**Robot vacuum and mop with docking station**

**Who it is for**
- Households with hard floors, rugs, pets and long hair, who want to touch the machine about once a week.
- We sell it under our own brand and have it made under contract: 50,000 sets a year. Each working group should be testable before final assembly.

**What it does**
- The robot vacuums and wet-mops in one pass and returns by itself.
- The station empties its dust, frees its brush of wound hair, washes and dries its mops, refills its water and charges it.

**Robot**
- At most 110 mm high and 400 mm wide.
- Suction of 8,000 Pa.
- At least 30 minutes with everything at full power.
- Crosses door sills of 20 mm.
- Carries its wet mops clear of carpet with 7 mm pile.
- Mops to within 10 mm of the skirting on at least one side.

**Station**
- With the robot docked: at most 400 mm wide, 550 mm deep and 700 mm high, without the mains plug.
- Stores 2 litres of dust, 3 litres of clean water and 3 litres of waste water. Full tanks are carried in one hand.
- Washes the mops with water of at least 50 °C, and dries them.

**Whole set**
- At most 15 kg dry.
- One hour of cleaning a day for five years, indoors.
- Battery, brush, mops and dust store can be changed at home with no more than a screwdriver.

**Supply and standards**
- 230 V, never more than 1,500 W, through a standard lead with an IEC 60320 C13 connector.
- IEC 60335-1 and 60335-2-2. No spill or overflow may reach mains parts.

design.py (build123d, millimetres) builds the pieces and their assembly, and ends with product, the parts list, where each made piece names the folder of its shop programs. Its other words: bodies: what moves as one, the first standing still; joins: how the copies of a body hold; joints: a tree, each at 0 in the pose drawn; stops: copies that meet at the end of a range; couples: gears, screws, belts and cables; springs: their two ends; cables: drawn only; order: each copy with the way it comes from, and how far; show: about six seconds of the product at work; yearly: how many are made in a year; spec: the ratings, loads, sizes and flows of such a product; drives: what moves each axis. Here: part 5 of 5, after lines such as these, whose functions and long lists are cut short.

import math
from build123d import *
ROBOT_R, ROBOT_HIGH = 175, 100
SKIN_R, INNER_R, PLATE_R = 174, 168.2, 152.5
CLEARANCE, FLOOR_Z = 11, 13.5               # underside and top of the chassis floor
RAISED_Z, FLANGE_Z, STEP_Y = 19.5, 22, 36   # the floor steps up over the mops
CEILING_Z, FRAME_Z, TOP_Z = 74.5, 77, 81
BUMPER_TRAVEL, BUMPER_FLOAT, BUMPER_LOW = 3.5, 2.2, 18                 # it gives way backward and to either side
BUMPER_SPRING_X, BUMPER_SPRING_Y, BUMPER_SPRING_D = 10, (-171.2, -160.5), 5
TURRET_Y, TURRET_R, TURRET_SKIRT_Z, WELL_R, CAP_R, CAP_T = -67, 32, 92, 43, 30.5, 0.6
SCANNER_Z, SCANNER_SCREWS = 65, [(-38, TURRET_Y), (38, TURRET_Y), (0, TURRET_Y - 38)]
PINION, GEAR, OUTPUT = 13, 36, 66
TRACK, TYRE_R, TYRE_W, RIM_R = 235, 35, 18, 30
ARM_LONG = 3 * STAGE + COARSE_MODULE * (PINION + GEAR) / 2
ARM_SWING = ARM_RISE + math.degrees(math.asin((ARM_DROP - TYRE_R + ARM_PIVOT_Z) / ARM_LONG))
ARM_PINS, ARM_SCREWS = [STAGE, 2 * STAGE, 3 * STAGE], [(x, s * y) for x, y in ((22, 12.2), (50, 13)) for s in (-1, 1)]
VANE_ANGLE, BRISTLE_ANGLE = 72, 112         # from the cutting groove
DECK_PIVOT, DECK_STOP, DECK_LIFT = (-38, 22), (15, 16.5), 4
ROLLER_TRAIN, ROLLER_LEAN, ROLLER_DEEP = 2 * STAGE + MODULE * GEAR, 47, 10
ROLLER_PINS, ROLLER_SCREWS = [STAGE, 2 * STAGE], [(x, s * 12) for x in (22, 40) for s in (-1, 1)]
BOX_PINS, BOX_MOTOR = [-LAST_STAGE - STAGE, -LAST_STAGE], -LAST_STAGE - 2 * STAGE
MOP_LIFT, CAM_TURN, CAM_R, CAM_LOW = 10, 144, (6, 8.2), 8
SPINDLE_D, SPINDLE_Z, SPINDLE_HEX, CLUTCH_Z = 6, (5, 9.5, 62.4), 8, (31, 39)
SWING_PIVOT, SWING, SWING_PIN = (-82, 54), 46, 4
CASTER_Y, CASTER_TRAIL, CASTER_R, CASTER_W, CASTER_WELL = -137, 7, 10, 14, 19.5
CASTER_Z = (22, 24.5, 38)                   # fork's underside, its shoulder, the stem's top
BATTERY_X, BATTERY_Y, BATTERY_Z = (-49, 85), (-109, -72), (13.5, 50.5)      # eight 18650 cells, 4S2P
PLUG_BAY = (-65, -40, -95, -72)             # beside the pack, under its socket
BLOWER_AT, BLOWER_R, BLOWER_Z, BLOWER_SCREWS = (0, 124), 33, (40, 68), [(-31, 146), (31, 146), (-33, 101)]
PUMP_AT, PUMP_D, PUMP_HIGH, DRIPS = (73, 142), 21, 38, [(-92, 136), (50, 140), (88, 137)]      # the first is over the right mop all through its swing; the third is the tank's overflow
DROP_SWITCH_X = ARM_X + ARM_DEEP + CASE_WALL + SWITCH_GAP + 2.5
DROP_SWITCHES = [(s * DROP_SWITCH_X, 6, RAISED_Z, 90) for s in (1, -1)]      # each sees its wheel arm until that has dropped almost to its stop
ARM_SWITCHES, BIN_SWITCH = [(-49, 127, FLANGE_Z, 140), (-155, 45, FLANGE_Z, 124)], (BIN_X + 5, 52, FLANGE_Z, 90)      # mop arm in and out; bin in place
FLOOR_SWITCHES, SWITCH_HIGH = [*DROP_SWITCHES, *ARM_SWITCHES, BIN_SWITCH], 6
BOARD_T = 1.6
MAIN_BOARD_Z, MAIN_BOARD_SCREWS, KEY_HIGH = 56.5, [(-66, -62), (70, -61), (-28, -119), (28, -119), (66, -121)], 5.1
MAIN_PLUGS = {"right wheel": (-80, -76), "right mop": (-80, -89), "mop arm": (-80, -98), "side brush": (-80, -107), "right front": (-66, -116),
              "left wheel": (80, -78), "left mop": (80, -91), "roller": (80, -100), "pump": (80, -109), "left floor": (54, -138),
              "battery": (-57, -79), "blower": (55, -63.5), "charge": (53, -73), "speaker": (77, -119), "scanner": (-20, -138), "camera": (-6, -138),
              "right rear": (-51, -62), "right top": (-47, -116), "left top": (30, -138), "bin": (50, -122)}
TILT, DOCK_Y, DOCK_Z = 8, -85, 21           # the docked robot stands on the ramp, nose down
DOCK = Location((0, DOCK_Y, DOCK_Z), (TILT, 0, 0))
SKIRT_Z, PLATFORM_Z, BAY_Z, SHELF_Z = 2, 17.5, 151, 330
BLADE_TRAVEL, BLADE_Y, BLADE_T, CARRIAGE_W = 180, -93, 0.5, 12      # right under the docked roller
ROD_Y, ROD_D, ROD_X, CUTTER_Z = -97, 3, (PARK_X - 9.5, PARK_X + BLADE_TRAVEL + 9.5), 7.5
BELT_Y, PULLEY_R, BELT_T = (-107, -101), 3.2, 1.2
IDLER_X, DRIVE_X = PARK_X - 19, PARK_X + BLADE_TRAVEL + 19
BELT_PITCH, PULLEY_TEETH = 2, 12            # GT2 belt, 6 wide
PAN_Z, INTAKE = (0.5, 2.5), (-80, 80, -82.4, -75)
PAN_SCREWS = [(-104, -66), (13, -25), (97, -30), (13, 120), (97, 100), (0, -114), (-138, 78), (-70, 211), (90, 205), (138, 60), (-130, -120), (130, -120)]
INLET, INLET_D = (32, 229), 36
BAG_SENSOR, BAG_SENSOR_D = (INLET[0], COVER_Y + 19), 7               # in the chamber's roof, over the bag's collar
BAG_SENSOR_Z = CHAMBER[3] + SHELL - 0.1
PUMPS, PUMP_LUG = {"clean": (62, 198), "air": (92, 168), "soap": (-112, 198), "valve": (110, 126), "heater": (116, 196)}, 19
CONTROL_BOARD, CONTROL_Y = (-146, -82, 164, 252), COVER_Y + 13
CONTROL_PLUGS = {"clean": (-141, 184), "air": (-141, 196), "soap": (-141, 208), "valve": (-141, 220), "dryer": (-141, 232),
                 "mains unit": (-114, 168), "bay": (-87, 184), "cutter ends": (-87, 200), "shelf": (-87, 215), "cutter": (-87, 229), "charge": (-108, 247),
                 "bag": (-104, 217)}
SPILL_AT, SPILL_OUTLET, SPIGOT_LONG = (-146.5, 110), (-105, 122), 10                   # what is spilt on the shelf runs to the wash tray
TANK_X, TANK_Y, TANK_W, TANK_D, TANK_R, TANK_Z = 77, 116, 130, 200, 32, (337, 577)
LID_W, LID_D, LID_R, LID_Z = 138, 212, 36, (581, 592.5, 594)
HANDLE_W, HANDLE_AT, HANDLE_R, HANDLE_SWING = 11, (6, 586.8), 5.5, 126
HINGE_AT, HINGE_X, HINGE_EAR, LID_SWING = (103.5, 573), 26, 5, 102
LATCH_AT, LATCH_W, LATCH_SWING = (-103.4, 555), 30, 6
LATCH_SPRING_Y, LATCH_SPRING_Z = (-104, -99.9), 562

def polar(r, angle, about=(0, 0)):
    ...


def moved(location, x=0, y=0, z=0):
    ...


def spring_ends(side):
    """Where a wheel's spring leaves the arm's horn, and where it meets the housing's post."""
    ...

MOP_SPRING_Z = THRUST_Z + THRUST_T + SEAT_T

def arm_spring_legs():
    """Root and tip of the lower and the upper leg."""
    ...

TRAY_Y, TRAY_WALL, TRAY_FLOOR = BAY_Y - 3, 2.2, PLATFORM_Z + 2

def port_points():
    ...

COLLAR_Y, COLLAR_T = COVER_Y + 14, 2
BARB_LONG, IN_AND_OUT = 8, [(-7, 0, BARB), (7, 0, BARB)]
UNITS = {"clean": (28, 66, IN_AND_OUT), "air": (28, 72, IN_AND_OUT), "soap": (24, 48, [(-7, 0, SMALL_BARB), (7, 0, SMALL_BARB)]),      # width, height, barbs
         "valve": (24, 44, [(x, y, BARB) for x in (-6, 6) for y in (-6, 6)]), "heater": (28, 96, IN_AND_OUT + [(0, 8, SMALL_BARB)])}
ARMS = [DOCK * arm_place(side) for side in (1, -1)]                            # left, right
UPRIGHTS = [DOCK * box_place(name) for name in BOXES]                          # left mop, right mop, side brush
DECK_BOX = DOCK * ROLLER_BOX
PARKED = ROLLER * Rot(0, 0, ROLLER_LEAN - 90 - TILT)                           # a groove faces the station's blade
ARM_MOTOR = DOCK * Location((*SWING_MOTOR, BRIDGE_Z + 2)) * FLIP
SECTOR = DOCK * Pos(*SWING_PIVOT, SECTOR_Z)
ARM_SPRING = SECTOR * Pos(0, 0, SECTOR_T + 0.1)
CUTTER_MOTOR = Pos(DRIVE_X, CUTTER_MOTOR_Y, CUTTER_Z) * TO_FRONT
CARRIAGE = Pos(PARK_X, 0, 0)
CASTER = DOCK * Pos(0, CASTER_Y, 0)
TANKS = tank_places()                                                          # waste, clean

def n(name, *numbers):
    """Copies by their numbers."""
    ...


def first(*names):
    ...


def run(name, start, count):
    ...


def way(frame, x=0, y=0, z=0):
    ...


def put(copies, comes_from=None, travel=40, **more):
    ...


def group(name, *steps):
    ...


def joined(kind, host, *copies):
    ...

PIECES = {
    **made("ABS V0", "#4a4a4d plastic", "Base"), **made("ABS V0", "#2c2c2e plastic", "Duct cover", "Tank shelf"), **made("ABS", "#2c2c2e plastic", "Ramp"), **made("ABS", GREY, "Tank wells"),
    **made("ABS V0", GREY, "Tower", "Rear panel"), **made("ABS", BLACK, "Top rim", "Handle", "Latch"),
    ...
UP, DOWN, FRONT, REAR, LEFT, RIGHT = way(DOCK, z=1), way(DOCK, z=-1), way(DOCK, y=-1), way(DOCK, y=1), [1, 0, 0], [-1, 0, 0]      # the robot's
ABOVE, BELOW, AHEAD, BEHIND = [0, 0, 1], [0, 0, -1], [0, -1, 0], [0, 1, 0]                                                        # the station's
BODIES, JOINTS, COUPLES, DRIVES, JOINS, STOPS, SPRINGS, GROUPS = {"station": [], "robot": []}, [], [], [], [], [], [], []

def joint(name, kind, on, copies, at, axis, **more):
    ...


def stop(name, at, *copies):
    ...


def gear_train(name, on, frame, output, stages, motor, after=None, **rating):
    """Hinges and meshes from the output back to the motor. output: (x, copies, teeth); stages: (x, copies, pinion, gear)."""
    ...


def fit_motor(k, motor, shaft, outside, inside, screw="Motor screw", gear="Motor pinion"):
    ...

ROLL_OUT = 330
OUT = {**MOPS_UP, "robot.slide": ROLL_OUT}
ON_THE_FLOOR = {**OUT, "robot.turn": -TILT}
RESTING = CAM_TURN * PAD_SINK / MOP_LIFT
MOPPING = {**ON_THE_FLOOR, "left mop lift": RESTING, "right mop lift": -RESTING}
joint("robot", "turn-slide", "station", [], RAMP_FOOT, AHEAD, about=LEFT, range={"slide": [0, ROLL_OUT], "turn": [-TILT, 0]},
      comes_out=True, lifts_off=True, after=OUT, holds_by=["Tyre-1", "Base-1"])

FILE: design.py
for k, side, outward, inward in ((1, "Left", LEFT, RIGHT), (2, "Right", RIGHT, LEFT)):
    name, frame = f"{side.lower()} wheel", ARMS[k - 1]
    case, cover, housing, pins, screws = f"Wheel arm-{k}", f"{side} arm cover-1", f"{side} wheel housing-1", run("Arm gear pin", 3 * k - 2, 3), run("Gearbox screw", 4 * k - 3, 4)
    gears, motor, shaft = [*run("Cluster gear", 2 * k - 1, 2), f"Last cluster-{k}"], f"Wheel motor-{k}", f"Wheel motor shaft-{k}"
    on_horn, on_post = ([f"Hook washer-{i}", f"Hook screw-{i}"] for i in (2 * k - 1, 2 * k))
    joint(name + " arm", "hinge", "robot", [case, cover, motor, f"Bush-{k}", *pins, *screws, *on_horn, *run("Motor screw", 2 * k - 1, 2)], moved(frame), LEFT,
          range=[-ARM_SWING, 0], after=OUT, lifted=True)
    stop(name + " arm", 0, case, housing)
    stop(name + " arm", -ARM_SWING, cover, housing)
    stages = [(x, [gear], PINION, GEAR) for x, gear in zip(ARM_PINS, gears)][::-1] + [(0, [f"Motor pinion-{k}", shaft], PINION, 0)]
    gear_train(name, name + " arm", frame, (ARM_LONG, [f"Wheel gear-{k}", f"Wheel hub-{k}", f"Tyre-{k}", f"Wheel screw-{k}"], GEAR), stages, motor, rated=0.35, peak=0.6, speed=492)
    JOINS += joined("press", case, f"Bush-{k}", *pins) + joined("overmould", f"Wheel hub-{k}", f"Tyre-{k}")
    horn, post = (moved(DOCK, *p) for p in spring_ends(3 - 2 * k))
    SPRINGS.append({"copy": f"Wheel spring-{k}", "from": [name + " arm", horn], "to": ["robot", post]})
    GROUPS += [group(name + " hub", put(f"Wheel hub-{k}"), put(f"Tyre-{k}", in_place="poured")),
               group(name, put(case), put(f"Bush-{k}", outward), *fit_motor(k, motor, shaft, inward, outward), put(pins, outward), *[put(g, outward) for g in gears], put(f"Wheel gear-{k}", outward),
                     put(cover, outward), put(screws, outward), put(f"@{name} hub", inward), put(f"Wheel screw-{k}", inward), put(housing, inward, 70), put(f"Wheel spring-{k}", UP),
                     *[put(c, inward, 10) for c in on_horn], *[put(c, outward, 10) for c in on_post])]

for k, (name, case, lid, gear) in enumerate([("left mop", "Gearbox-1", "Mop lid-1", "Left mop gear-1"), ("right mop", "Mop arm-1", "Mop lid-2", "Right mop gear-1"),
                                             ("side brush", "Gearbox-2", "Brush lid-1", "Brush gear-1")], 1):
    frame, motor, shaft, bush_copy = UPRIGHTS[k - 1], f"Brush motor-{k}", f"Brush motor shaft-{k}", f"Bush-{k + 2}"
    gears, pins, screws, on = run("Cluster gear", 2 * k + 3, 2), run("Box gear pin", 2 * k - 1, 2), run("Gearbox screw", 4 * k + 5, 4), "mop yield" if k == 2 else "robot"
    if k == 2:
        joint("mop arm", "hinge", "robot", first("Arm sector", "Arm spring"), moved(SECTOR), UP, range=[0, SWING], after=MOPPING)
        joint(on, "hinge", "mop arm", [case, lid, motor, bush_copy, "Clutch-2", *pins, *screws, *run("Motor screw", 7, 2)], moved(SECTOR), UP,
              range=[-SWING, 0], after={**MOPPING, "mop arm": SWING})
        stop(on, 0, case, "Arm sector-1")
        stop(on, -SWING, case, "Chassis-1")
        lower, upper = (moved(ARM_SPRING, *tip) for _, tip in arm_spring_legs())
        SPRINGS.append({"copy": "Arm spring-1", "from": [on, lower], "to": ["mop arm", upper]})
    stages = [(x, [g], PINION, GEAR) for x, g in zip(BOX_PINS, gears)][::-1] + [(BOX_MOTOR, [f"Motor pinion-{k + 2}", shaft], PINION, 0)]
    output = [gear] + (first("Brush hub", "Brush arms", "Brush screw") if k == 3 else [])
    gear_train(name, on, frame, (0, output, OUTPUT), stages, motor, ON_THE_FLOOR if k == 3 else None, rated=0.22, peak=0.45, speed=1080)
    JOINS += joined("press", case, bush_copy, *pins)
    lid_steps, gear_step = [put(lid), *fit_motor(k + 2, motor, shaft, UP, DOWN)], [put(gear, UP)]
    if k < 3:
        hand, stem, cross, sleeve = 3 - 2 * k, f"Spindle-{k}", f"Cross pin-{k}", f"Lift sleeve-{k}"
        thrust = [f"Thrust washer-{k}", f"Spring seat-{k}"]
        joint(name + " lift", "screw", name, [stem, cross, *thrust, f"Mop disc-{k}", f"Mop pad-{k}", f"Disc magnet-{k}"], moved(frame), UP, pitch=hand * MOP_LIFT * 360 / CAM_TURN, range=sorted([0, hand * CAM_TURN]))
        joint(name + " sleeve", "hinge", name, [sleeve], moved(frame), UP)
        COUPLES.append({"follows": name + " sleeve", "drive": name + " lift", "ratio": 1, "between": [sleeve, cross]})
        stop(name + " lift", 0, cross, gear)
        stop(name + " lift", hand * CAM_TURN, cross, gear)
        SPRINGS.append({"copy": f"Mop spring-{k}", "from": [name + " lift", moved(frame, z=MOP_SPRING_Z)], "to": [on, moved(frame, z=CLUTCH_Z[0])]})
        JOINS += [[cross, stem, "press"], [f"Clutch-{k}", lid, "press"], [f"Disc magnet-{k}", f"Mop disc-{k}", "glue"], [f"Disc magnet-{k}", stem, "magnet"]]
        JOINS.append([f"Mop pad-{k}", f"Mop disc-{k}", "glue"])      # the pad clings to hook tape on the disc and peels off for washing
        GROUPS += [group(name + " spindle", put(gear), put(stem, DOWN, 70), put(cross, way(frame, x=1), 20)),
                   group(name + " disc", put(f"Mop disc-{k}"), put(f"Disc magnet-{k}", UP), put(f"Mop pad-{k}", DOWN))]
        lid_steps, gear_step = lid_steps + [put(f"Clutch-{k}", DOWN, 50)], [put(f"@{name} spindle", UP), put(sleeve, UP, 50), *[put(c, UP) for c in thrust], put(f"Mop spring-{k}", UP)]
    GROUPS += [group(name + " lid", *lid_steps),
               group(name, put(case), put(bush_copy, UP), put(pins, UP), *gear_step, put(gears[1], UP), put(gears[0], UP), put(f"@{name} lid", UP, 50), put(screws, UP))]

joint("mop arm motor", "hinge", "robot", first("Arm pinion", "Arm motor shaft"), moved(ARM_MOTOR), UP)
COUPLES.append({"follows": "mop arm motor", "drive": "mop arm", "ratio": -OUTPUT / PINION, "between": first("Arm pinion", "Arm sector")})
DRIVES.append({"joint": "mop arm", "by": first("Arm motor", "Arm motor shaft"), "rated": 0.25, "peak": 0.4, "speed": 40})

DECK_PARTS = first("Roller deck", "Roller guard", "Mouth seal", "Roller gearbox", "Roller lid", "Roller motor", "Bearing outer ring", "Bearing cap", "Index sensor")
DECK_PARTS += ["Bush-6", *run("Roller gear pin", 1, 2), *run("Deck screw", 1, 2), *run("Gearbox screw", 21, 4), *run("Roller motor screw", 1, 2)]
joint("roller deck", "hinge", "robot", DECK_PARTS, moved(DOCK, 0, *DECK_PIVOT), LEFT, range=[0, DECK_LIFT])
stop("roller deck", 0, "Roller deck-1", "Chassis-1")
stop("roller deck", DECK_LIFT, "Roller deck-1", "Left wheel housing-1")
gear_train("roller", "roller deck", DECK_BOX, (ROLLER_TRAIN, first("Roller gear", "Roller core", "Roller blades", "Idle plug", "Index magnet", "Drive plug", "Bearing inner ring") + run("Bristle row", 1, 2), GEAR),
           [(ROLLER_PINS[1], ["Idler gear-1"], GEAR, GEAR), (ROLLER_PINS[0], ["Cluster gear-11"], PINION, GEAR), (0, first("Roller pinion", "Roller motor shaft"), PINION, 0)],
           "Roller motor-1", rated=0.07, peak=0.15, speed=7200)

joint("caster swivel", "hinge", "robot", first("Caster fork", "Caster pin", "Caster washer", "Caster screw"), moved(CASTER, z=CASTER_Z[1]), UP, holds_by="load", after=ON_THE_FLOOR)
joint("caster", "hinge", "caster swivel", first("Caster wheel"), moved(CASTER, 0, CASTER_TRAIL, CASTER_R), LEFT)
joint("scanner", "hinge", "robot", first("Scanner head"), moved(DOCK, 0, TURRET_Y, SCANNER_Z + 5), UP)
joint("blower", "hinge", "robot", first("Impeller"), moved(DOCK, *BLOWER_AT, BLOWER_Z[1] - 5), UP)
DRIVES += [{"joint": "scanner", "by": first("Scanner", "Scanner head"), "rated": 0.005, "peak": 0.01, "speed": 1980},
           {"joint": "blower", "by": first("Blower", "Impeller"), "rated": 0.015, "peak": 0.03, "speed": 180000}]

joint("bumper", "slide", "robot", first("Bumper", "Bumper window") + run("Bumper washer", 1, 4) + run("Bumper screw", 1, 4), moved(DOCK, 0, -INNER_R, FRAME_Z), REAR, range=[0, BUMPER_TRAVEL])
stop("bumper", 0, "Bumper-1", "Top frame-1")
stop("bumper", BUMPER_TRAVEL, "Bumper-1", "Top frame-1")
for k, x in enumerate((-BUMPER_SPRING_X, BUMPER_SPRING_X), 1):
    ends = [moved(DOCK, x, y, FLANGE_Z + BUMPER_SPRING_D / 2) for y in BUMPER_SPRING_Y]
    SPRINGS.append({"copy": f"Bumper spring-{k}", "from": ["bumper", ends[0]], "to": ["robot", ends[1]]})

joint("blade", "slide", "station", first("Carriage", "Blade") + run("Blade screw", 1, 2), moved(CARRIAGE, 0, ROD_Y, CUTTER_Z), LEFT, range=[0, BLADE_TRAVEL])
joint("blade motor", "hinge", "station", first("Drive pulley", "Cutter motor shaft"), moved(CUTTER_MOTOR), BEHIND)
joint("blade idler", "hinge", "station", first("Idler pulley"), (IDLER_X, BELT_Y[0], CUTTER_Z), BEHIND)
COUPLES += [{"follows": "blade motor", "drive": "blade", "ratio": 360 / (PULLEY_TEETH * BELT_PITCH), "between": first("Drive pulley", "Carriage"), "belt": "Belt-1"},
            {"follows": "blade idler", "drive": "blade motor", "between": first("Idler pulley", "Drive pulley"), "belt": "Belt-1"}]
DRIVES.append({"joint": "blade", "by": first("Cutter motor", "Cutter motor shaft"), "rated": 10, "peak": 25, "speed": 45})
stop("blade", 0, "Carriage-1", "Duct cover-1")
stop("blade", BLADE_TRAVEL, "Carriage-1", "Duct cover-1")

for k, (water, inside) in enumerate([("Waste", [*run("Standpipe", 1, 2), "Waste float-1"]), ("Clean", first("Clean float", "Tank valve"))], 1):
    name, frame, vessel, lid, catch = water.lower(), TANKS[k - 1], f"{water} tank-1", f"{water} lid-1", f"Latch-{k}"
    hinge_pins, handle_pins, gasket = run("Hinge pin", 2 * k - 1, 2), run("Handle pin", 2 * k - 1, 2), ("Lid gasket-1", "Vented gasket-1")[k - 1]
    joint(name + " tank", "slide", "station", [vessel, f"Latch pin-{k}", f"Latch spring-{k}", *hinge_pins, *inside], moved(frame, z=TANK_Z[0]), ABOVE, range=[0, 250], comes_out=True, lifts_off=True)
    joint(name + " latch", "hinge", name + " tank", [catch], moved(frame, 0, *LATCH_AT), RIGHT, range=[0, LATCH_SWING])
    stop(name + " latch", 0, catch, vessel)
    seat, wall = (moved(frame, 0, y, LATCH_SPRING_Z) for y in LATCH_SPRING_Y)
    SPRINGS.append({"copy": f"Latch spring-{k}", "from": [name + " latch", seat], "to": [name + " tank", wall]})
    joint(name + " lid", "hinge", name + " tank", [lid, gasket, *handle_pins], moved(frame, 0, *HINGE_AT), RIGHT, range=[0, LID_SWING], holds_by="hand", after={name + " latch": LATCH_SWING})
    joint(name + " handle", "hinge", name + " lid", [f"Handle-{k}"], moved(frame, 0, *HANDLE_AT), LEFT, range=[0, HANDLE_SWING], holds_by="hand")
    stop(name + " handle", HANDLE_SWING, f"Handle-{k}", lid)
    JOINS += joined("press", vessel, f"Latch pin-{k}", *hinge_pins) + joined("glue", vessel, *inside[:2]) + joined("press", lid, gasket, *handle_pins)
    GROUPS += [group(name + " lid", put(lid), put(gasket, BELOW), put(f"Handle-{k}", ABOVE), put(handle_pins[0], RIGHT), put(handle_pins[1], LEFT)),
               group(name + " latch", put(catch), put(f"Latch spring-{k}", BEHIND, 10)),
               group(name + " tank", put(vessel), put(inside[:2], ABOVE, 250), *[put(c, ABOVE, 250) for c in inside[2:]], put(f"@{name} lid", ABOVE), put(hinge_pins[0], RIGHT), put(hinge_pins[1], LEFT),
                     put(f"@{name} latch", turn={"at": moved(frame, 0, *LATCH_AT), "axis": RIGHT, "angle": 4.5}, path=[[0, 0, -12], [0, -30, 0]]), put(f"Latch pin-{k}", LEFT, 60))]

JOINS += [
    *joined("glue", "Chassis-1", *run("Cliff sensor", 1, 4), *run("Floor switch", 1, 5), *first("Carpet sensor", "Speaker", "Refill valve")),
    *joined("glue", "Top frame-1", *run("Roof switch", 1, 4), *run("Cover magnet", 1, 2), "Docking receiver-1", "Wall sensor-1"), *joined("glue", "Bin cover-1", *run("Cover magnet", 3, 2)),
    ["Cover magnet-3", "Cover magnet-1", "magnet"], ["Cover magnet-4", "Cover magnet-2", "magnet"], ["Turret cap-1", "Turret-1", "glue"], ["Bumper window-1", "Bumper-1", "weld"],
    ["Caster pin-1", "Caster fork-1", "press"], ["Arm pin-1", "Arm bridge-1", "press"], ["Arm pinion-1", "Arm motor shaft-1", "press"], ["Brush arms-1", "Brush hub-1", "overmould"],
    ["Roller guard-1", "Roller deck-1", "snap"], *joined("glue", "Roller deck-1", "Mouth seal-1", "Index sensor-1"), *joined("press", "Roller gearbox-1", "Bush-6", *run("Roller gear pin", 1, 2)),
    ["Roller blades-1", "Roller core-1", "overmould"], *joined("glue", "Roller core-1", "Idle plug-1", "Drive plug-1"), ["Battery pad-1", "Battery-1", "glue"],
    ["Index magnet-1", "Idle plug-1", "glue"], ["Refill seal-1", "Refill valve-1", "press"],
    *joined("weld", "Roller blades-1", *run("Bristle row", 1, 2)),
    ["Bearing inner ring-1", "Idle plug-1", "press"], ["Bearing outer ring-1", "Bearing cap-1", "press"], *joined("glue", "Blower duct-1", "Suction seal-1", "Blower seal-1"),
    ["Water tank lid-1", "Water tank-1", "weld"], ["Bin-1", "Chassis-1", "rests"], *joined("press", "Bin gasket-1", "Bin lid-1", "Bin-1"), ["Bin flap-1", "Bin lid-1", "press"], ["Filter seal-1", "Bin filter-1", "glue"],

    ["Ramp-1", "Base-1", "rests"], *joined("glue", "Base-1", *run("Foot", 1, 4), *run("Slot lip", 1, 2), "Intake seal-1"), *joined("glue", "Duct cover-1", *run("Cutter switch", 1, 2), "Channel seal-1"),
    ["Drive pulley-1", "Cutter motor shaft-1", "press"], ["Wash tray-1", "Base-1", "rests"], ["Strainer-1", "Wash tray-1", "rests"], *joined("press", "Riser cuff-1", "Base-1", "Riser-1"),
    *joined("press", "Drain pipe-1", "Tower-1", "Hose elbow-1"), *joined("glue", "Tower-1", "Beacon-1", "Bag sensor-1", "Level sensor-3"), *joined("glue", "Motor housing-1", "Outlet seal-1", "Motor seal-1"),
    *[[elbow, fitting, "press"] for elbow, fitting in zip(run("Fitting elbow", 1, 3), run("Spray nozzle", 1, 2) + ["Refill spout-1"])],
    ["Dryer duct-1", "Tower-1", "weld"], ["Tray float-1", "Wash tray-1", "weld"], ["Filler plug-1", "Cartridge-1", "press"],
    *joined("glue", "Tower-1", *run("Front magnet", 1, 4)), *joined("glue", "Front cover-1", *run("Front magnet", 5, 4)), *[[*n("Front magnet", k + 4, k), "magnet"] for k in range(1, 5)],
    *joined("press", "Tank shelf-1", *run("Port seal", 1, 3)), *joined("glue", "Tank shelf-1", *run("Level sensor", 1, 2), "Status light-1"),
    *joined("weld", "Tank shelf-1", "Tank wells-1", "Tank screen-1"), ["Top rim-1", "Tank screen-1", "weld"], *joined("weld", "Cartridge-1", "Cartridge cap-1", "Cartridge valve-1"),
    ["Mains inlet-1", "Rear panel-1", "press"],
    ["Door duct-1", "Bag door-1", "weld"], *joined("press", "Door seal-1", "Bag door-1", "Tower-1"), ["Riser seal-1", "Bag door-1", "glue"], ["Exhaust filter-1", "Suction motor-1", "press"],
    ["Bag collar-1", "Dust bag-1", "glue"], ["Collar seal-1", "Bag collar-1", "glue"], ["Collar seal-1", "Bag door-1", "press"], ["Waste float-1", "Standpipe-2", "glue"],
]

GROUPS += [
    group("side brush head", put("Brush hub-1"), put("Brush arms-1", in_place="poured")),
    group("caster", put("Caster fork-1"), put("Caster wheel-1", DOWN), put("Caster pin-1", LEFT)),
    group("bearing", put("Bearing cap-1"), put(first("Bearing inner ring", "Bearing outer ring"), LEFT)),
    group("roller", put("Roller core-1"), put("Roller blades-1", in_place="poured"), *[put(f"Bristle row-{k}", way(PARKED, *polar(s, BRISTLE_ANGLE))) for k, s in ((1, 1), (2, -1))],
          put("Idle plug-1", RIGHT), put("Index magnet-1", RIGHT), put("Drive plug-1", LEFT), put("@bearing", RIGHT)),
    group("roller drive", put("Roller gearbox-1"), put("Bush-6", LEFT), *fit_motor(1, "Roller motor-1", "Roller motor shaft-1", RIGHT, LEFT, "Roller motor screw", "Roller pinion"), put(run("Roller gear pin", 1, 2), LEFT),
          put("Cluster gear-11", LEFT), put("Idler gear-1", LEFT), put("Roller gear-1", LEFT), put("Roller lid-1", LEFT), put(run("Gearbox screw", 21, 4), LEFT)),
    group("roller deck", put("Roller deck-1"), put("Mouth seal-1", REAR), put("Index sensor-1", RIGHT), put("@roller", DOWN, 50), put("@roller drive", LEFT, 50), put(run("Deck screw", 1, 2), LEFT), put("Roller guard-1", DOWN)),
    group("arm drive", put("Arm bridge-1"), put("Arm pin-1", DOWN), put(first("Arm motor", "Arm motor shaft"), UP), put(run("Arm motor screw", 1, 2), DOWN), put("Arm pinion-1", DOWN)),
    group("blower", put("Blower duct-1"), put("Suction seal-1", FRONT), put("Blower seal-1", UP), put(first("Blower", "Impeller"), UP), put(run("Blower screw", 1, 3), UP)),
    group("water tank", put("Water tank-1"), put("Water tank lid-1", UP)),
    group("bin lid", put("Bin lid-1"), put("Bin flap-1", DOWN), put("Flap spring-1", DOWN), put(run("Flap screw", 1, 2), DOWN), put("Bin gasket-1", DOWN)),
    group("filter", put("Bin filter-1"), put("Filter seal-1", REAR)),
    group("battery", put("Battery-1"), put("Battery pad-1", UP)),
    group("bin", put("Bin-1"), put("@filter", UP, 60), put("@bin lid", UP)),
    group("bin cover", put("Bin cover-1"), put(run("Cover magnet", 3, 2), DOWN)),
    group("top", put("Top frame-1"), put(run("Cover magnet", 1, 2), UP), put("Turret-1", UP), put("Turret cap-1", UP), put(run("Turret screw", 1, 3), DOWN),
          put("Button strip-1", UP), put("Front plate-1", UP), put(run("Plate screw", 1, 3), DOWN), put(first("Scanner", "Scanner head"), DOWN, 80),
          put(run("Scanner screw", 1, 3), DOWN), put("Camera-1", path=[way(DOCK, y=7), way(DOCK, z=-60)]), put(run("Camera screw", 1, 2), DOWN), put(run("Roof switch", 1, 4), DOWN), put("Docking receiver-1", FRONT, 20),
          put("Wall sensor-1", LEFT, 20), put("Bumper-1", UP, 70), put(run("Bumper washer", 1, 4), DOWN), put(run("Bumper screw", 1, 4), DOWN), put("Bumper window-1", FRONT)),
    group("robot", put("Chassis-1"), put(run("Cliff sensor", 1, 4) + run("Floor switch", 1, 5) + first("Carpet sensor", "Speaker", "Mop pump", "Refill valve"), UP),
          put("Refill seal-1", REAR), put(run("Charging contact", 1, 2), UP), put(run("Contact screw", 1, 2), UP), put("@caster", DOWN, 50), put("Caster washer-1", UP), put("Caster screw-1", UP),
          put("@roller deck", UP, 70), put("@side brush", UP, 60), put("@left wheel", path=[way(DOCK, z=4), way(DOCK, y=-20.5, z=22), way(DOCK, z=60)]), put("@right wheel", UP, 80), put(run("Housing screw", 1, 4), UP),
          put("@left mop", UP, 70), put(run("Gearbox foot screw", 1, 4), DOWN), put("@right mop", UP, 70),
          put("Arm sector-1", UP), put("Arm spring-1", UP), put("@arm drive", UP), put(run("Bridge screw", 1, 2), UP),
          put("@water tank", UP, 60), put("@blower", UP, 60), put(run("Blower duct screw", 1, 4), DOWN), put("Main board-1", UP), put(run("Main board screw", 1, 5), UP),
          put(run("Bumper spring", 1, 2), UP), put("@top", UP, 80), put(run("Frame screw", 1, 6), DOWN, 70), put("@battery", DOWN, 60), put("Battery hatch-1", DOWN), put(run("Hatch screw", 1, 2), DOWN),
          put("@bin", UP, 70), put("@bin cover", UP), put("@side brush head", DOWN), put("Brush screw-1", DOWN), put("@left mop disc", DOWN), put("@right mop disc", DOWN)),
]


def copies_in(name):
    steps = next(g["steps"] for g in GROUPS if g["group"] == name)
    return [c for step in steps for item in step["put"] for c in (copies_in(item[1:]) if item[0] == "@" else [item])]


BODIES["robot"] = [c for c in copies_in("robot") if not any(c in copies for copies in BODIES.values())]

GROUPS += [
    group("carriage", put("Carriage-1"), put("Blade-1", BEHIND), put(run("Blade screw", 1, 2), BEHIND), put("Guide rod-1", LEFT, 220)),
    group("cutter drive", put(first("Cutter motor", "Cutter motor shaft")), put("Drive pulley-1", AHEAD)),
    group("idler", put("Idler pin-1"), put("Idler pulley-1", AHEAD)),
    group("cutter", put("Duct cover-1"), put(run("Cutter switch", 1, 2) + ["Channel seal-1"], ABOVE), put("@cutter drive", ABOVE), put("@idler", ABOVE), put("@carriage", ABOVE), put("Belt-1", in_place="threaded")),
    group("motor housing", put("Motor housing-1"), put("Outlet seal-1", AHEAD), put("Motor seal-1", BELOW, 150)),
    group("tower", put("Tower-1"), put(run("Spray nozzle", 1, 2) + run("Contact pin", 1, 2) + first("Refill spout", "Detergent coupling", "Drain pipe") + run("Front magnet", 1, 4), AHEAD),
          put(run("Fitting clip", 1, 6), ABOVE, 14), put(first("Beacon", "Hose elbow", "Dryer duct") + run("Fitting elbow", 1, 3) + ["Level sensor-3"], BEHIND),
          put("Bag sensor-1", ABOVE), put("Riser-1", BEHIND), put(run("Riser screw", 1, 2), BEHIND, 130),
          put("Control board-1", BEHIND, 130), put(run("Control board screw", 1, 4), BEHIND, 130), put("Mains unit-1", BEHIND), put(run("Mains unit screw", 1, 2), BEHIND)),
    group("shelf", put("Tank shelf-1"), put(run("Port seal", 1, 3) + ["Status light-1"], ABOVE), put(run("Level sensor", 1, 2), BELOW)),
    group("tray", put("Wash tray-1"), put(first("Strainer", "Tray float"), ABOVE)),
    group("rear panel", put("Rear panel-1"), put("Mains inlet-1", BEHIND)),
    group("cartridge", put("Cartridge-1"), put("Cartridge valve-1", AHEAD, 160), put("Cartridge cap-1", AHEAD), put("Filler plug-1", BEHIND)),
    group("bag", put("Dust bag-1"), put("Bag collar-1", AHEAD), put("Collar seal-1", AHEAD)),
    group("door", put("Bag door-1"), put("Door duct-1", AHEAD), put(first("Door seal", "Riser seal"), BEHIND), put("@bag", BEHIND)),
    group("front cover", put("Front cover-1"), put(run("Front magnet", 5, 4), BEHIND)),
]

ORDER = GROUPS + [
    put("Base-1"), put("Slot lip-1", BELOW), put("Slot lip-2", BELOW), put("@cutter", BELOW), put(run("Duct screw", 1, len(PAN_SCREWS)), BELOW), put(run("Foot", 1, 4), BELOW), put(first("Ramp", "Intake seal"), ABOVE),
    put("Motor mount-1", ABOVE), put("Exhaust filter-1", ABOVE), put("Suction motor-1", ABOVE, 60), put("@motor housing", ABOVE, 150), put(run("Motor housing screw", 1, 3), ABOVE),
    put(first("Clean water pump", "Air pump", "Diverter valve", "Water heater"), ABOVE), put(n("Pump screw", 1, 2, 3, 4, 7, 8, 9, 10), ABOVE), put("Riser cuff-1", ABOVE), put("@tower", ABOVE, 270), put(run("Tower screw", 1, 4), ABOVE),
    put("Dryer-1", BEHIND, 130), put(run("Dryer screw", 1, 2), BEHIND), put("Detergent pump-1", ABOVE), put(n("Pump screw", 5, 6), ABOVE), put("@shelf", ABOVE), put(run("Shelf washer", 1, 4), ABOVE), put(run("Shelf screw", 1, 4), ABOVE),
    put("@rear panel", BEHIND, 130), put(run("Panel screw", 1, 4), BEHIND, 130), put("Tank wells-1", ABOVE), put("Tank screen-1", ABOVE), put("Top rim-1", ABOVE), put("@cartridge", AHEAD, 160), put("@door", AHEAD, 150),
    put("@front cover", AHEAD), put("@waste tank", ABOVE, 250), put("@clean tank", ABOVE, 250), put("@tray", path=[[0, 0, 11.5], [0, -ROLL_OUT, 0]]),
    put("@robot", path=[[0, -6, 4], [0, 0, 6], [0, -ROLL_OUT, 0]]),
]


def main_plug(name, rise, dx=0):
    """A lead's end in its socket, and its first corner, straight above and clear of the plug."""
    x, y = MAIN_PLUGS[name]
    return [(x + dx, y, MAIN_BOARD_Z + BOARD_T + high) for high in (CONTACT_HIGH, rise)]


def control_plug(name, reach, dx=0, dz=0):
    x, z = CONTROL_PLUGS[name]
    return [(x + dx, CONTROL_Y + BOARD_T + high, z + dz) for high in (CONTACT_HIGH, reach)]


def switch_top(at, rise):
    """A lead's last corner, straight above a floor switch, and its end on the switch."""
    x, y, z, _ = at
    return [(x, y, z + SWITCH_HIGH + up) for up in (rise, 0)]


def barb(name, k, rise):
    (x, y), (_, high, barbs) = PUMPS[name], UNITS[name]
    return [(x + barbs[k][0], y + barbs[k][1], PLATFORM_Z + high + BARB_LONG + up) for up in (0, rise)]


def spigot(at, drop):
    return [(*at, SHELF_Z - SPIGOT_LONG - down) for down in (0, drop)]


def lead(body, d, corners, cores=1, ends_on=None, finish="black rubber"):
    """A hose, a sheathed cable or a bundle of wires, each d across, along straight runs with bends of over three diameters' radius."""
    points = [Vector(moved(DOCK, *c) if body == "robot" else c) for c in corners]
    ways = [(b - a).normalized() for a, b in zip(points, points[1:])]
    side, off_centre = ways[0].cross(ways[1]).normalized(), d / 2 / math.sin(math.pi / cores) if cores > 1 else 0
    marks = [(points[0], ways[0], side)]
    for corner, before, after in zip(points[1:], ways, ways[1:]):
        reach = (BEND * d + off_centre) * math.tan(math.radians(before.get_angle(after)) / 2)
        onward = side.rotate(Axis((0, 0, 0), before.cross(after)), before.get_angle(after))
        marks += [(corner - before * reach, before, side), (corner + after * reach, after, onward)]
        side = onward
    marks.append((points[-1], ways[-1], side))
    bodies = [body] * (len(marks) - 1) + [ends_on or body]
    through = lambda u, v: [[on, list(p + s * u + w.cross(s) * v), list(w)] for on, (p, w, s) in zip(bodies, marks)]
    return [{"d": d, "finish": finish, "through": through(*polar(off_centre, k * 360 / cores))} for k in range(cores)]


def battery_lead(d, contact, z):
    """It hangs in a loop beside the pack, so that it is plugged in before the pack goes up into its well."""
    x, y = MAIN_PLUGS["battery"]
    x, far, low = x + contact * VH_PITCH, PLUG_BAY[2] + 1.5, FLOOR_Z + 2.5
    return lead("robot", d, [(x, y, MAIN_BOARD_Z - CONTACT_HIGH), (x, y, low), (x, far, low), (x, far, z), (BATTERY_X[0], far, z)])


CONTACT_HIGH, VH_PITCH, XA_PITCH, BEND, HOSE = 4, 3.96, 2.5, 3.2, "white rubber"
WASTE_PORT, AIR_PORT, _, CLEAN_PORT = port_points()

# Robot rails: 14.4 V, 9 A at most, from the pack with its 10 A fuse; 5 V, 2 A and 3.3 V, 0.3 A from regulators on the main board; 20 V through the contacts to its 2 A charger.
#   The middle key or the station starts the regulators, and the processor holds them on; a long press, or a low pack, turns the robot off.
#   A DRV8870 bridge drives each motor and limits its current: wheels 0.7 A, mops and side brush 1 A, roller 2.2 A, mop arm 0.15 A. A MOSFET switches the pump.
#   Blower (4.2 A) and scanner have their drivers inside and take a PWM line; camera and scanner talk over serial lines.
#   Encoders, cliff, wall and carpet sensors, position switches, the roller's index and the contacts' voltage go to processor inputs. No axis has a brake.
#   Any key, a dropped wheel, a cliff, a stall or a knock on the turret, which the inertial unit feels, turns all bridges off. Without the bin, roller and blower stay off.
#   Docking receiver and beacon each send and receive infrared: over that link the robot asks for each job, and says that its roller is parked.
# Station rails: 230 V, 10 A from the inlet to the fused mains unit, whose cut-off relay feeds a changeover contact: at rest to the suction motor (3 A), else to the heater (4.8 A). It changes over only while the cut-off relay is open;
#   20 V, 4.5 A from that unit to the control board; 3.3 V from its regulator.
#   MOSFETs switch the relays' coils, three pumps, both ways of the valve, the dryer and the charging pins, which have a fuse of their own; a DRV8870 drives the cutter, with 0.33 A at most.
#   The pins carry only a test current until they find the robot. Without the robot on them, suction, heater and clean water stop, and the blade goes back into its sheath.
#   An empty clean tank, a full or missing waste tank or a rising tray float stops the water, and a missing bag or door the suction. These, the thermistor and the cutter's switches go to processor inputs.
# Mains leads are sheathed, with all the cores of their load. Hoses are 2.5 x 4, 4 x 7 and 7 x 10. Plugs, cable ties and hose clips are left off
CABLES = [
    *battery_lead(2.2, -1, 47), *battery_lead(2.2, 0, 42), *battery_lead(1, 1, 36),      # plus and minus of 1.3 mm2 (AWG 16), and the thermistor
    *lead("robot", 1.2, [*main_plug("blower", 15), (31, -46, 70), (67, 30, 52), (66, 70, 51), (30.5, 124, 65), (20, 124, 65)], 5),      # blower
    *lead("robot", 1.1, [*main_plug("right mop", 13.5), (-93, -69, 65), (-84, 17, 65), (-82, 54, 67), (-111.6, 86.7, 66)], 2, ends_on="mop yield"),      # right mop motor
    *lead("robot", 0.9, [*main_plug("left wheel", 13.5), (88, -73, 68), (85.8, -61, 34), (90.3, -61, 34)], 6, ends_on="left wheel arm"),      # left wheel motor and encoder
    *lead("robot", 0.9, [*main_plug("right wheel", 14.5), (-88, -73, 71), (-85.8, -61, 34), (-90.3, -61, 34)], 6, ends_on="right wheel arm"),      # right wheel motor and encoder
    *lead("robot", 1.3, [*main_plug("roller", 14), (68, -93, 69), (45, -74, 63), (45, -49, 63), (44.5, -39.8, 64), (50, -39.8, 64)], 2, ends_on="roller deck"),      # roller motor
    *lead("robot", 1.1, [*main_plug("left mop", 13), (105, -51, 62), (93.8, 55, 66)], 2),      # left mop motor
    *lead("robot", 1.1, [*main_plug("side brush", 14), (-76, -124, 66), (-69.9, -135.4, 66)], 2),      # side brush motor
    *lead("robot", 0.9, [*main_plug("mop arm", 11.5), (-95, -68, 68), (-86, 30.3, 64.2), (-86, 30.3, 60.2)], 2),      # mop arm motor
    *lead("robot", 0.9, [*main_plug("pump", 12), (96, -75, 66), (105, -48, 66), (92, 30, 64), (79, 126, 49), (73, 134.3, 45)], 2),      # pump
    *lead("robot", 0.8, [*main_plug("speaker", 12.5), (104, -98, 52), (104, -98, 21.5)], 2),      # speaker
    *lead("robot", 1.4, [*main_plug("charge", 13.5, XA_PITCH / 2), (37, -27, 62), (65, 23, 49), (66, 65, 46), (32, 155, 39), (24.5, 160.5, 28.5)]),      # charging contact, plus
    *lead("robot", 1.4, [*main_plug("charge", 14, -XA_PITCH / 2), (18, -46, 60), (-74, 34, 48), (-47, 136, 46), (-44, 149, 44), (-24.5, 160.5, 28.5)]),      # charging contact, minus
    *lead("robot", 0.7, [*main_plug("right front", 12.5, -3.8), (-DROP_SWITCH_X, -12, 49), *switch_top(DROP_SWITCHES[1], 4)], 3),      # right wheel drop switch
    *lead("robot", 0.7, [*main_plug("right front", 9), (-70, -119, 70), (-132, -88, 33), (-132, -88, 24)], 3),      # right outer cliff sensor
    *lead("robot", 0.7, [*main_plug("right front", 12.5, 3.8), (-81, -140, 49), (-78, -143, 21), (-69.3, -136.8, 19)], 3),      # right inner cliff sensor
    *lead("robot", 0.7, [*main_plug("right rear", 10.5, -3.8), (-128, -33, 56), *switch_top(ARM_SWITCHES[1], 20.5)], 3),      # mop arm switch, out
    *lead("robot", 0.7, [*main_plug("right rear", 12.5), (-104, -3.5, 30.4), (-90.5, -3.5, 30.4)], 3, ends_on="roller deck"),      # roller's index sensor
    *lead("robot", 0.7, [*main_plug("right rear", 10.5, 3.8), (-70, 49, 50), (-54, 108, 50), (-54, 124, 45), *switch_top(ARM_SWITCHES[0], 6)], 3),      # mop arm switch, in
    *lead("robot", 0.7, [*main_plug("left floor", 12.5, -5.6), (45, -148, 63), (36, -130, 26), (36, -130, 24.5)], 3),      # carpet sensor
    *lead("robot", 0.7, [*main_plug("left floor", 12, -1.9), (55, -146, 65), (62, -140, 21.5), (62, -140, 20.5)], 3),      # left inner cliff sensor
    *lead("robot", 0.7, [*main_plug("left floor", 14, 1.9), (132, -88, 54.5), (132, -88, 24)], 3),      # left outer cliff sensor
    *lead("robot", 0.7, [*main_plug("left floor", 10, 5.6), (142, -34, 67), *switch_top(DROP_SWITCHES[0], 20)], 3),      # left wheel drop switch
    *lead("robot", 0.7, [*main_plug("bin", 9), (72, -39, 73), (79, 33, 46), *switch_top(BIN_SWITCH, 4)], 3),      # bin switch
    # The top frame's leads lie over all others, on plugs of their own, and are long enough to be plugged in while the top is held 80 mm up
    *lead("robot", 0.7, [*main_plug("camera", 16.5), (-27, -146, 64), (-9, -144, 34), (4, -154, 52), (4, -157.5, 52)], 4),      # camera
    *lead("robot", 0.7, [*main_plug("scanner", 14.5), (-68, -99, 73), (-40, -92, 71), (-17.8, -92.4, 69)], 4),      # scanner
    *lead("robot", 0.7, [*main_plug("right top", 11, -3.8), (-33, -78, 68), (-82, -80, 72), (-114.3, -95.9, 69.7)], 3),      # right bumper switch
    *lead("robot", 0.7, [*main_plug("right top", 13), (-75, -67, 68), (-138, -2, 73), (-159.8, 2.5, 40), (-161.8, 2.5, 40)], 3),      # wall sensor
    *lead("robot", 0.7, [*main_plug("right top", 15, 3.8), (-75, -68, 60), (-72, 8, 68), (-95, 47, 73), (-57.5, 102.5, 69.7)], 3),      # right mop lift switch
    *lead("robot", 0.7, [*main_plug("left top", 10, 3.8), (74, -84, 73), (97, -51, 73), (101, -38, 73), (95, -2, 72), (80, 59, 71), (1, 166, 66), (0, 162.7, 58), (0, 167.2, 58)], 4),      # docking receiver and sender
    *lead("robot", 0.7, [*main_plug("left top", 14, -4.4), (20, -92, 73), (66, -110, 73), (114.3, -95.9, 69.7)], 3),      # left bumper switch
    *lead("robot", 0.7, [*main_plug("left top", 10, -0.6), (73, -78, 72), (103, -48, 70), (94, 31, 69), (72, 78, 69), (57.5, 102.5, 69.7)], 3),      # left mop lift switch

    *lead("station", 6, [(70, 209, 150), (70, 194.5, 150), (70, 178, 200)]),      # mains in, with earth
    *lead("station", 5, [(35, 178, 200), (35, 178, 198), (48, 166, 82), (10, 166, 82)]),      # suction motor
    *lead("station", 5, [(108, 178, 200), (108, 178, 188), (114, 176, 108), (116, 182, 100)]),      # heater, with earth
    *lead("station", 2, [*control_plug("mains unit", 20.5), (7, 155, 186), (15, 178, 225), (22, 178, 225)], 4),      # 20 V and relay lines
    *lead("station", 1.3, [*control_plug("clean", 12.5), (-73, 100, 156), (6, 116, 99), (59.9, 186.2, 32)], 2),      # clean water pump
    *lead("station", 1.3, [*control_plug("air", 13.5), (-5, 114, 141), (80.7, 163.9, 32)], 2),      # air pump
    *lead("station", 1.3, [*control_plug("soap", 18.5), (-146, 151, 84), (-112, 188, 32)], 2),      # detergent pump
    *lead("station", 1.3, [*control_plug("valve", 13.5), (10, 121, 136), (54, 144, 87), (101.3, 131, 32)], 3),      # valve
    *lead("station", 1.7, [*control_plug("dryer", 20.5), (-105, 166, 90), (-105, 152.5, 90)], 2),      # dryer
    *lead("station", 1.6, [*control_plug("charge", 13, dx=1.3), (-74, 103, 182), (21, 112.5, 79.8), (21, 105, 79.8)]),      # charging pin, plus
    *lead("station", 1.6, [*control_plug("charge", 13, dx=-1.3), (-63, 113, 144), (-21, 111, 79.8), (-21, 105, 79.8)]),      # charging pin, minus
    *lead("station", 0.9, [*control_plug("cutter", 9.5), (-76, 98, 185), (111, 106, 91), (128, 127, 50), (126, 150, 13), (110, 17, 6), (101, -74, 7.5), (101, -75, 7.5)], 2),      # cutter motor
    *lead("station", 0.7, [*control_plug("cutter ends", 8.5, dz=-1.9), (-52, 98, 166), (109, 112, 92), (126, 121, 66), (130, 151, 13), (109, -98, 8), (104, -120, 7), (82, -119.5, 7), (82, -116.5, 7)], 3),      # cutter switch, far end
    *lead("station", 0.7, [*control_plug("cutter ends", 27.5, dz=1.9), (-59, 112, 175), (121, 107, 93), (128, 140, 42), (127, 152, 11), (112, -98, 4), (99, -119, 4), (-54, -122, 6), (-98, -119.5, 7), (-98, -116.5, 7)], 3),      # cutter switch, parked
    *lead("station", 0.8, [*control_plug("bay", 9, dz=-4.4), (-20, 91, 177), (127, 125, 90), (122, 185.6, 50)], 2),      # heater's thermistor
    *lead("station", 0.7, [*control_plug("bay", 8.5, dz=-0.6), (-50, 99, 162), (0, 108.5, 103), (0, 105, 103)], 4),      # beacon and its receiver
    *lead("station", 0.7, [*control_plug("bay", 9, dz=3.8), (-20, 99, 163), (86, 108, 104), (106, 104, 82), (116, 104, 51.5), (116, 104, 37.5)], 3),      # tray level sensor
    *lead("station", 0.8, [*control_plug("shelf", 10.5, dz=-3.8), (-123, 55, 263), (-133, 55, 288), (-130, 59, 329), (0, 39, 325), (1, 36, 345), (1, 19, 341), (0, 11.8, 339), (0, 10.8, 339)], 2),      # status light
    *lead("station", 0.7, [*control_plug("shelf", 9, dz=-0.6), (-84, 154, 261), (-55, 170, 322.5), (-55, 170, 324)], 3),      # waste level sensor
    *lead("station", 0.7, [*control_plug("shelf", 8, dz=3.1), (-90, 151, 254), (55, 188, 321.5), (55, 188, 324)], 3),      # clean level sensor
    *lead("station", 0.7, [*control_plug("bag", 12), (-128, 90, 256), (-128, 90, 328.2), (*BAG_SENSOR, 327.5), (*BAG_SENSOR, BAG_SENSOR_Z + 2.5)], 3),      # bag sensor
]
HOSES = [
    *lead("robot", 4, [(0, 162.5, 40), (0, 162.5, 65.5), (83.5, 126, 54), (90, 126, 54)], finish=HOSE),      # refill valve to tank
    *lead("robot", 4, [(90, 126, 65), (81, 126, 65), (73, 123, 49), (88, 137, 27.5), (88, 137, 19.5)], finish=HOSE),      # tank's overflow, on to the left mop
    *lead("robot", 4, [(90, 126, 30), (83.5, 126, 30), (77.9, 132.7, 30)], finish=HOSE),      # tank to pump
    *lead("robot", 4, [(62.5, 142, 35), (56, 141, 27), (50, 140, 21)], finish=HOSE),      # pump to left mop
    *lead("robot", 4, [(63.9, 147.2, 36), (38, 149, 49), (-3, 169, 53), (-26, 157, 48), (-48, 142, 40), (*DRIPS[0], 36), (*DRIPS[0], RAISED_Z)], finish=HOSE),      # pump to right mop

    *lead("station", 10, [(-14, 106, 58), (-62.5, 106, 58), *spigot(WASTE_PORT, 179.5)[::-1]], finish=HOSE),      # tray to waste tank
    *lead("station", 7, [*barb("valve", 1, 24.5), (70, 107, 91), (36, 104, 72), (14.5, 107, 74.5), (12, 107, 74.5)], finish=HOSE),      # valve to refill spout
    *lead("station", 7, [*barb("valve", 2, 39), (134, 155, 90), (146, 174, 47), (131, 116, 53), (109, 107, 58), (79.5, 107, 58)], finish=HOSE),      # valve to right spray
    *lead("station", 7, [*barb("valve", 0, 10.5), (86, 105, 101), (-67.5, 107, 91.5), (-67.5, 107, 70)], finish=HOSE),      # valve to left spray
    *lead("station", 7, [*barb("heater", 1, 26.5), (113, 158, 142), *barb("valve", 3, 9.5)[::-1]], finish=HOSE),      # heater to valve
    *lead("station", 7, [*barb("clean", 1, 12), (53, 200, 148), *barb("heater", 0, 21)[::-1]], finish=HOSE),      # pump to heater
    *lead("station", 7, [*spigot(CLEAN_PORT, 23), (142, 155, 297), (145, 55, 305), (145, 82, 195), (138, 93, 188), (100, 147, 159), *barb("clean", 0, 37.5)[::-1]], finish=HOSE),      # clean tank to pump, round the drip roof and down the right side
    *lead("station", 7, [*spigot(AIR_PORT, 8), (-9, 208, 244), *barb("air", 0, 8)[::-1]], finish=HOSE),      # waste tank to air pump
    *lead("station", 7, [*spigot(SPILL_AT, 4.5), (-105, 123, 122), (-105, TRAY_Y - 7, 122)], finish=HOSE),      # shelf's spill drain to the wash tray
    *lead("station", 4, [(-98, 163, 272.5), (-98, 175, 272.5), *barb("soap", 0, 24.5)[::-1]], finish=HOSE),      # detergent to its pump
    *lead("station", 4, [*barb("soap", 1, 28), (-48, 211, 168), *barb("heater", 2, 11)[::-1]], finish=HOSE),      # detergent pump to heater
]

ROLLED = math.degrees(ROLL_OUT / TYRE_R)
product = {
    "name": "Robot vacuum and mop with emptying and washing station",
    "yearly": 50000,
    "pieces": PIECES, "bodies": BODIES, "joins": JOINS, "joints": JOINTS, "stops": STOPS, "couples": COUPLES, "drives": DRIVES, "springs": SPRINGS,
    "cables": CABLES + HOSES, "order": ORDER,
    "show": [
        {"move": {"blade": BLADE_TRAVEL, "left mop": 360, "right mop": -360, "scanner": 360}, "seconds": 1.2},
        {"move": {"blade": 0, "left mop": 360 - CAM_TURN, "left mop lift": CAM_TURN, "right mop": CAM_TURN - 360, "right mop lift": -CAM_TURN, "scanner": 720}, "seconds": 0.8},
        {"move": {"robot.slide": ROLL_OUT, "left wheel": ROLLED, "right wheel": -ROLLED, "caster": ROLLED * TYRE_R / CASTER_R, "scanner": 1440}, "seconds": 1.8},
        {"move": {"robot.turn": -TILT, "left mop": 360 - RESTING, "left mop lift": RESTING, "right mop": RESTING - 360, "right mop lift": -RESTING, "scanner": 1800}, "seconds": 0.6},
        {"move": {"mop arm": SWING, "left mop": 1080, "right mop": -1080, "scanner": 2880, "side brush": 1080, "roller": 2160, "blower": 3600}, "seconds": 1.8},
    ],
    "spec": {"grams": 13000, "size": [2 * ROBOT_R, None, LID_Z[2]], "volts": 230, "watts": 1500, "hot": {"Water heater-1": 70, "Dryer-1": 55},
             "flows": [{"of": "air", "in": [0, (INTAKE[2] + INTAKE[3]) / 2, PLATFORM_Z], "out": [INLET[0], COLLAR_Y, INLET[1]], "bore": 10}]},
}
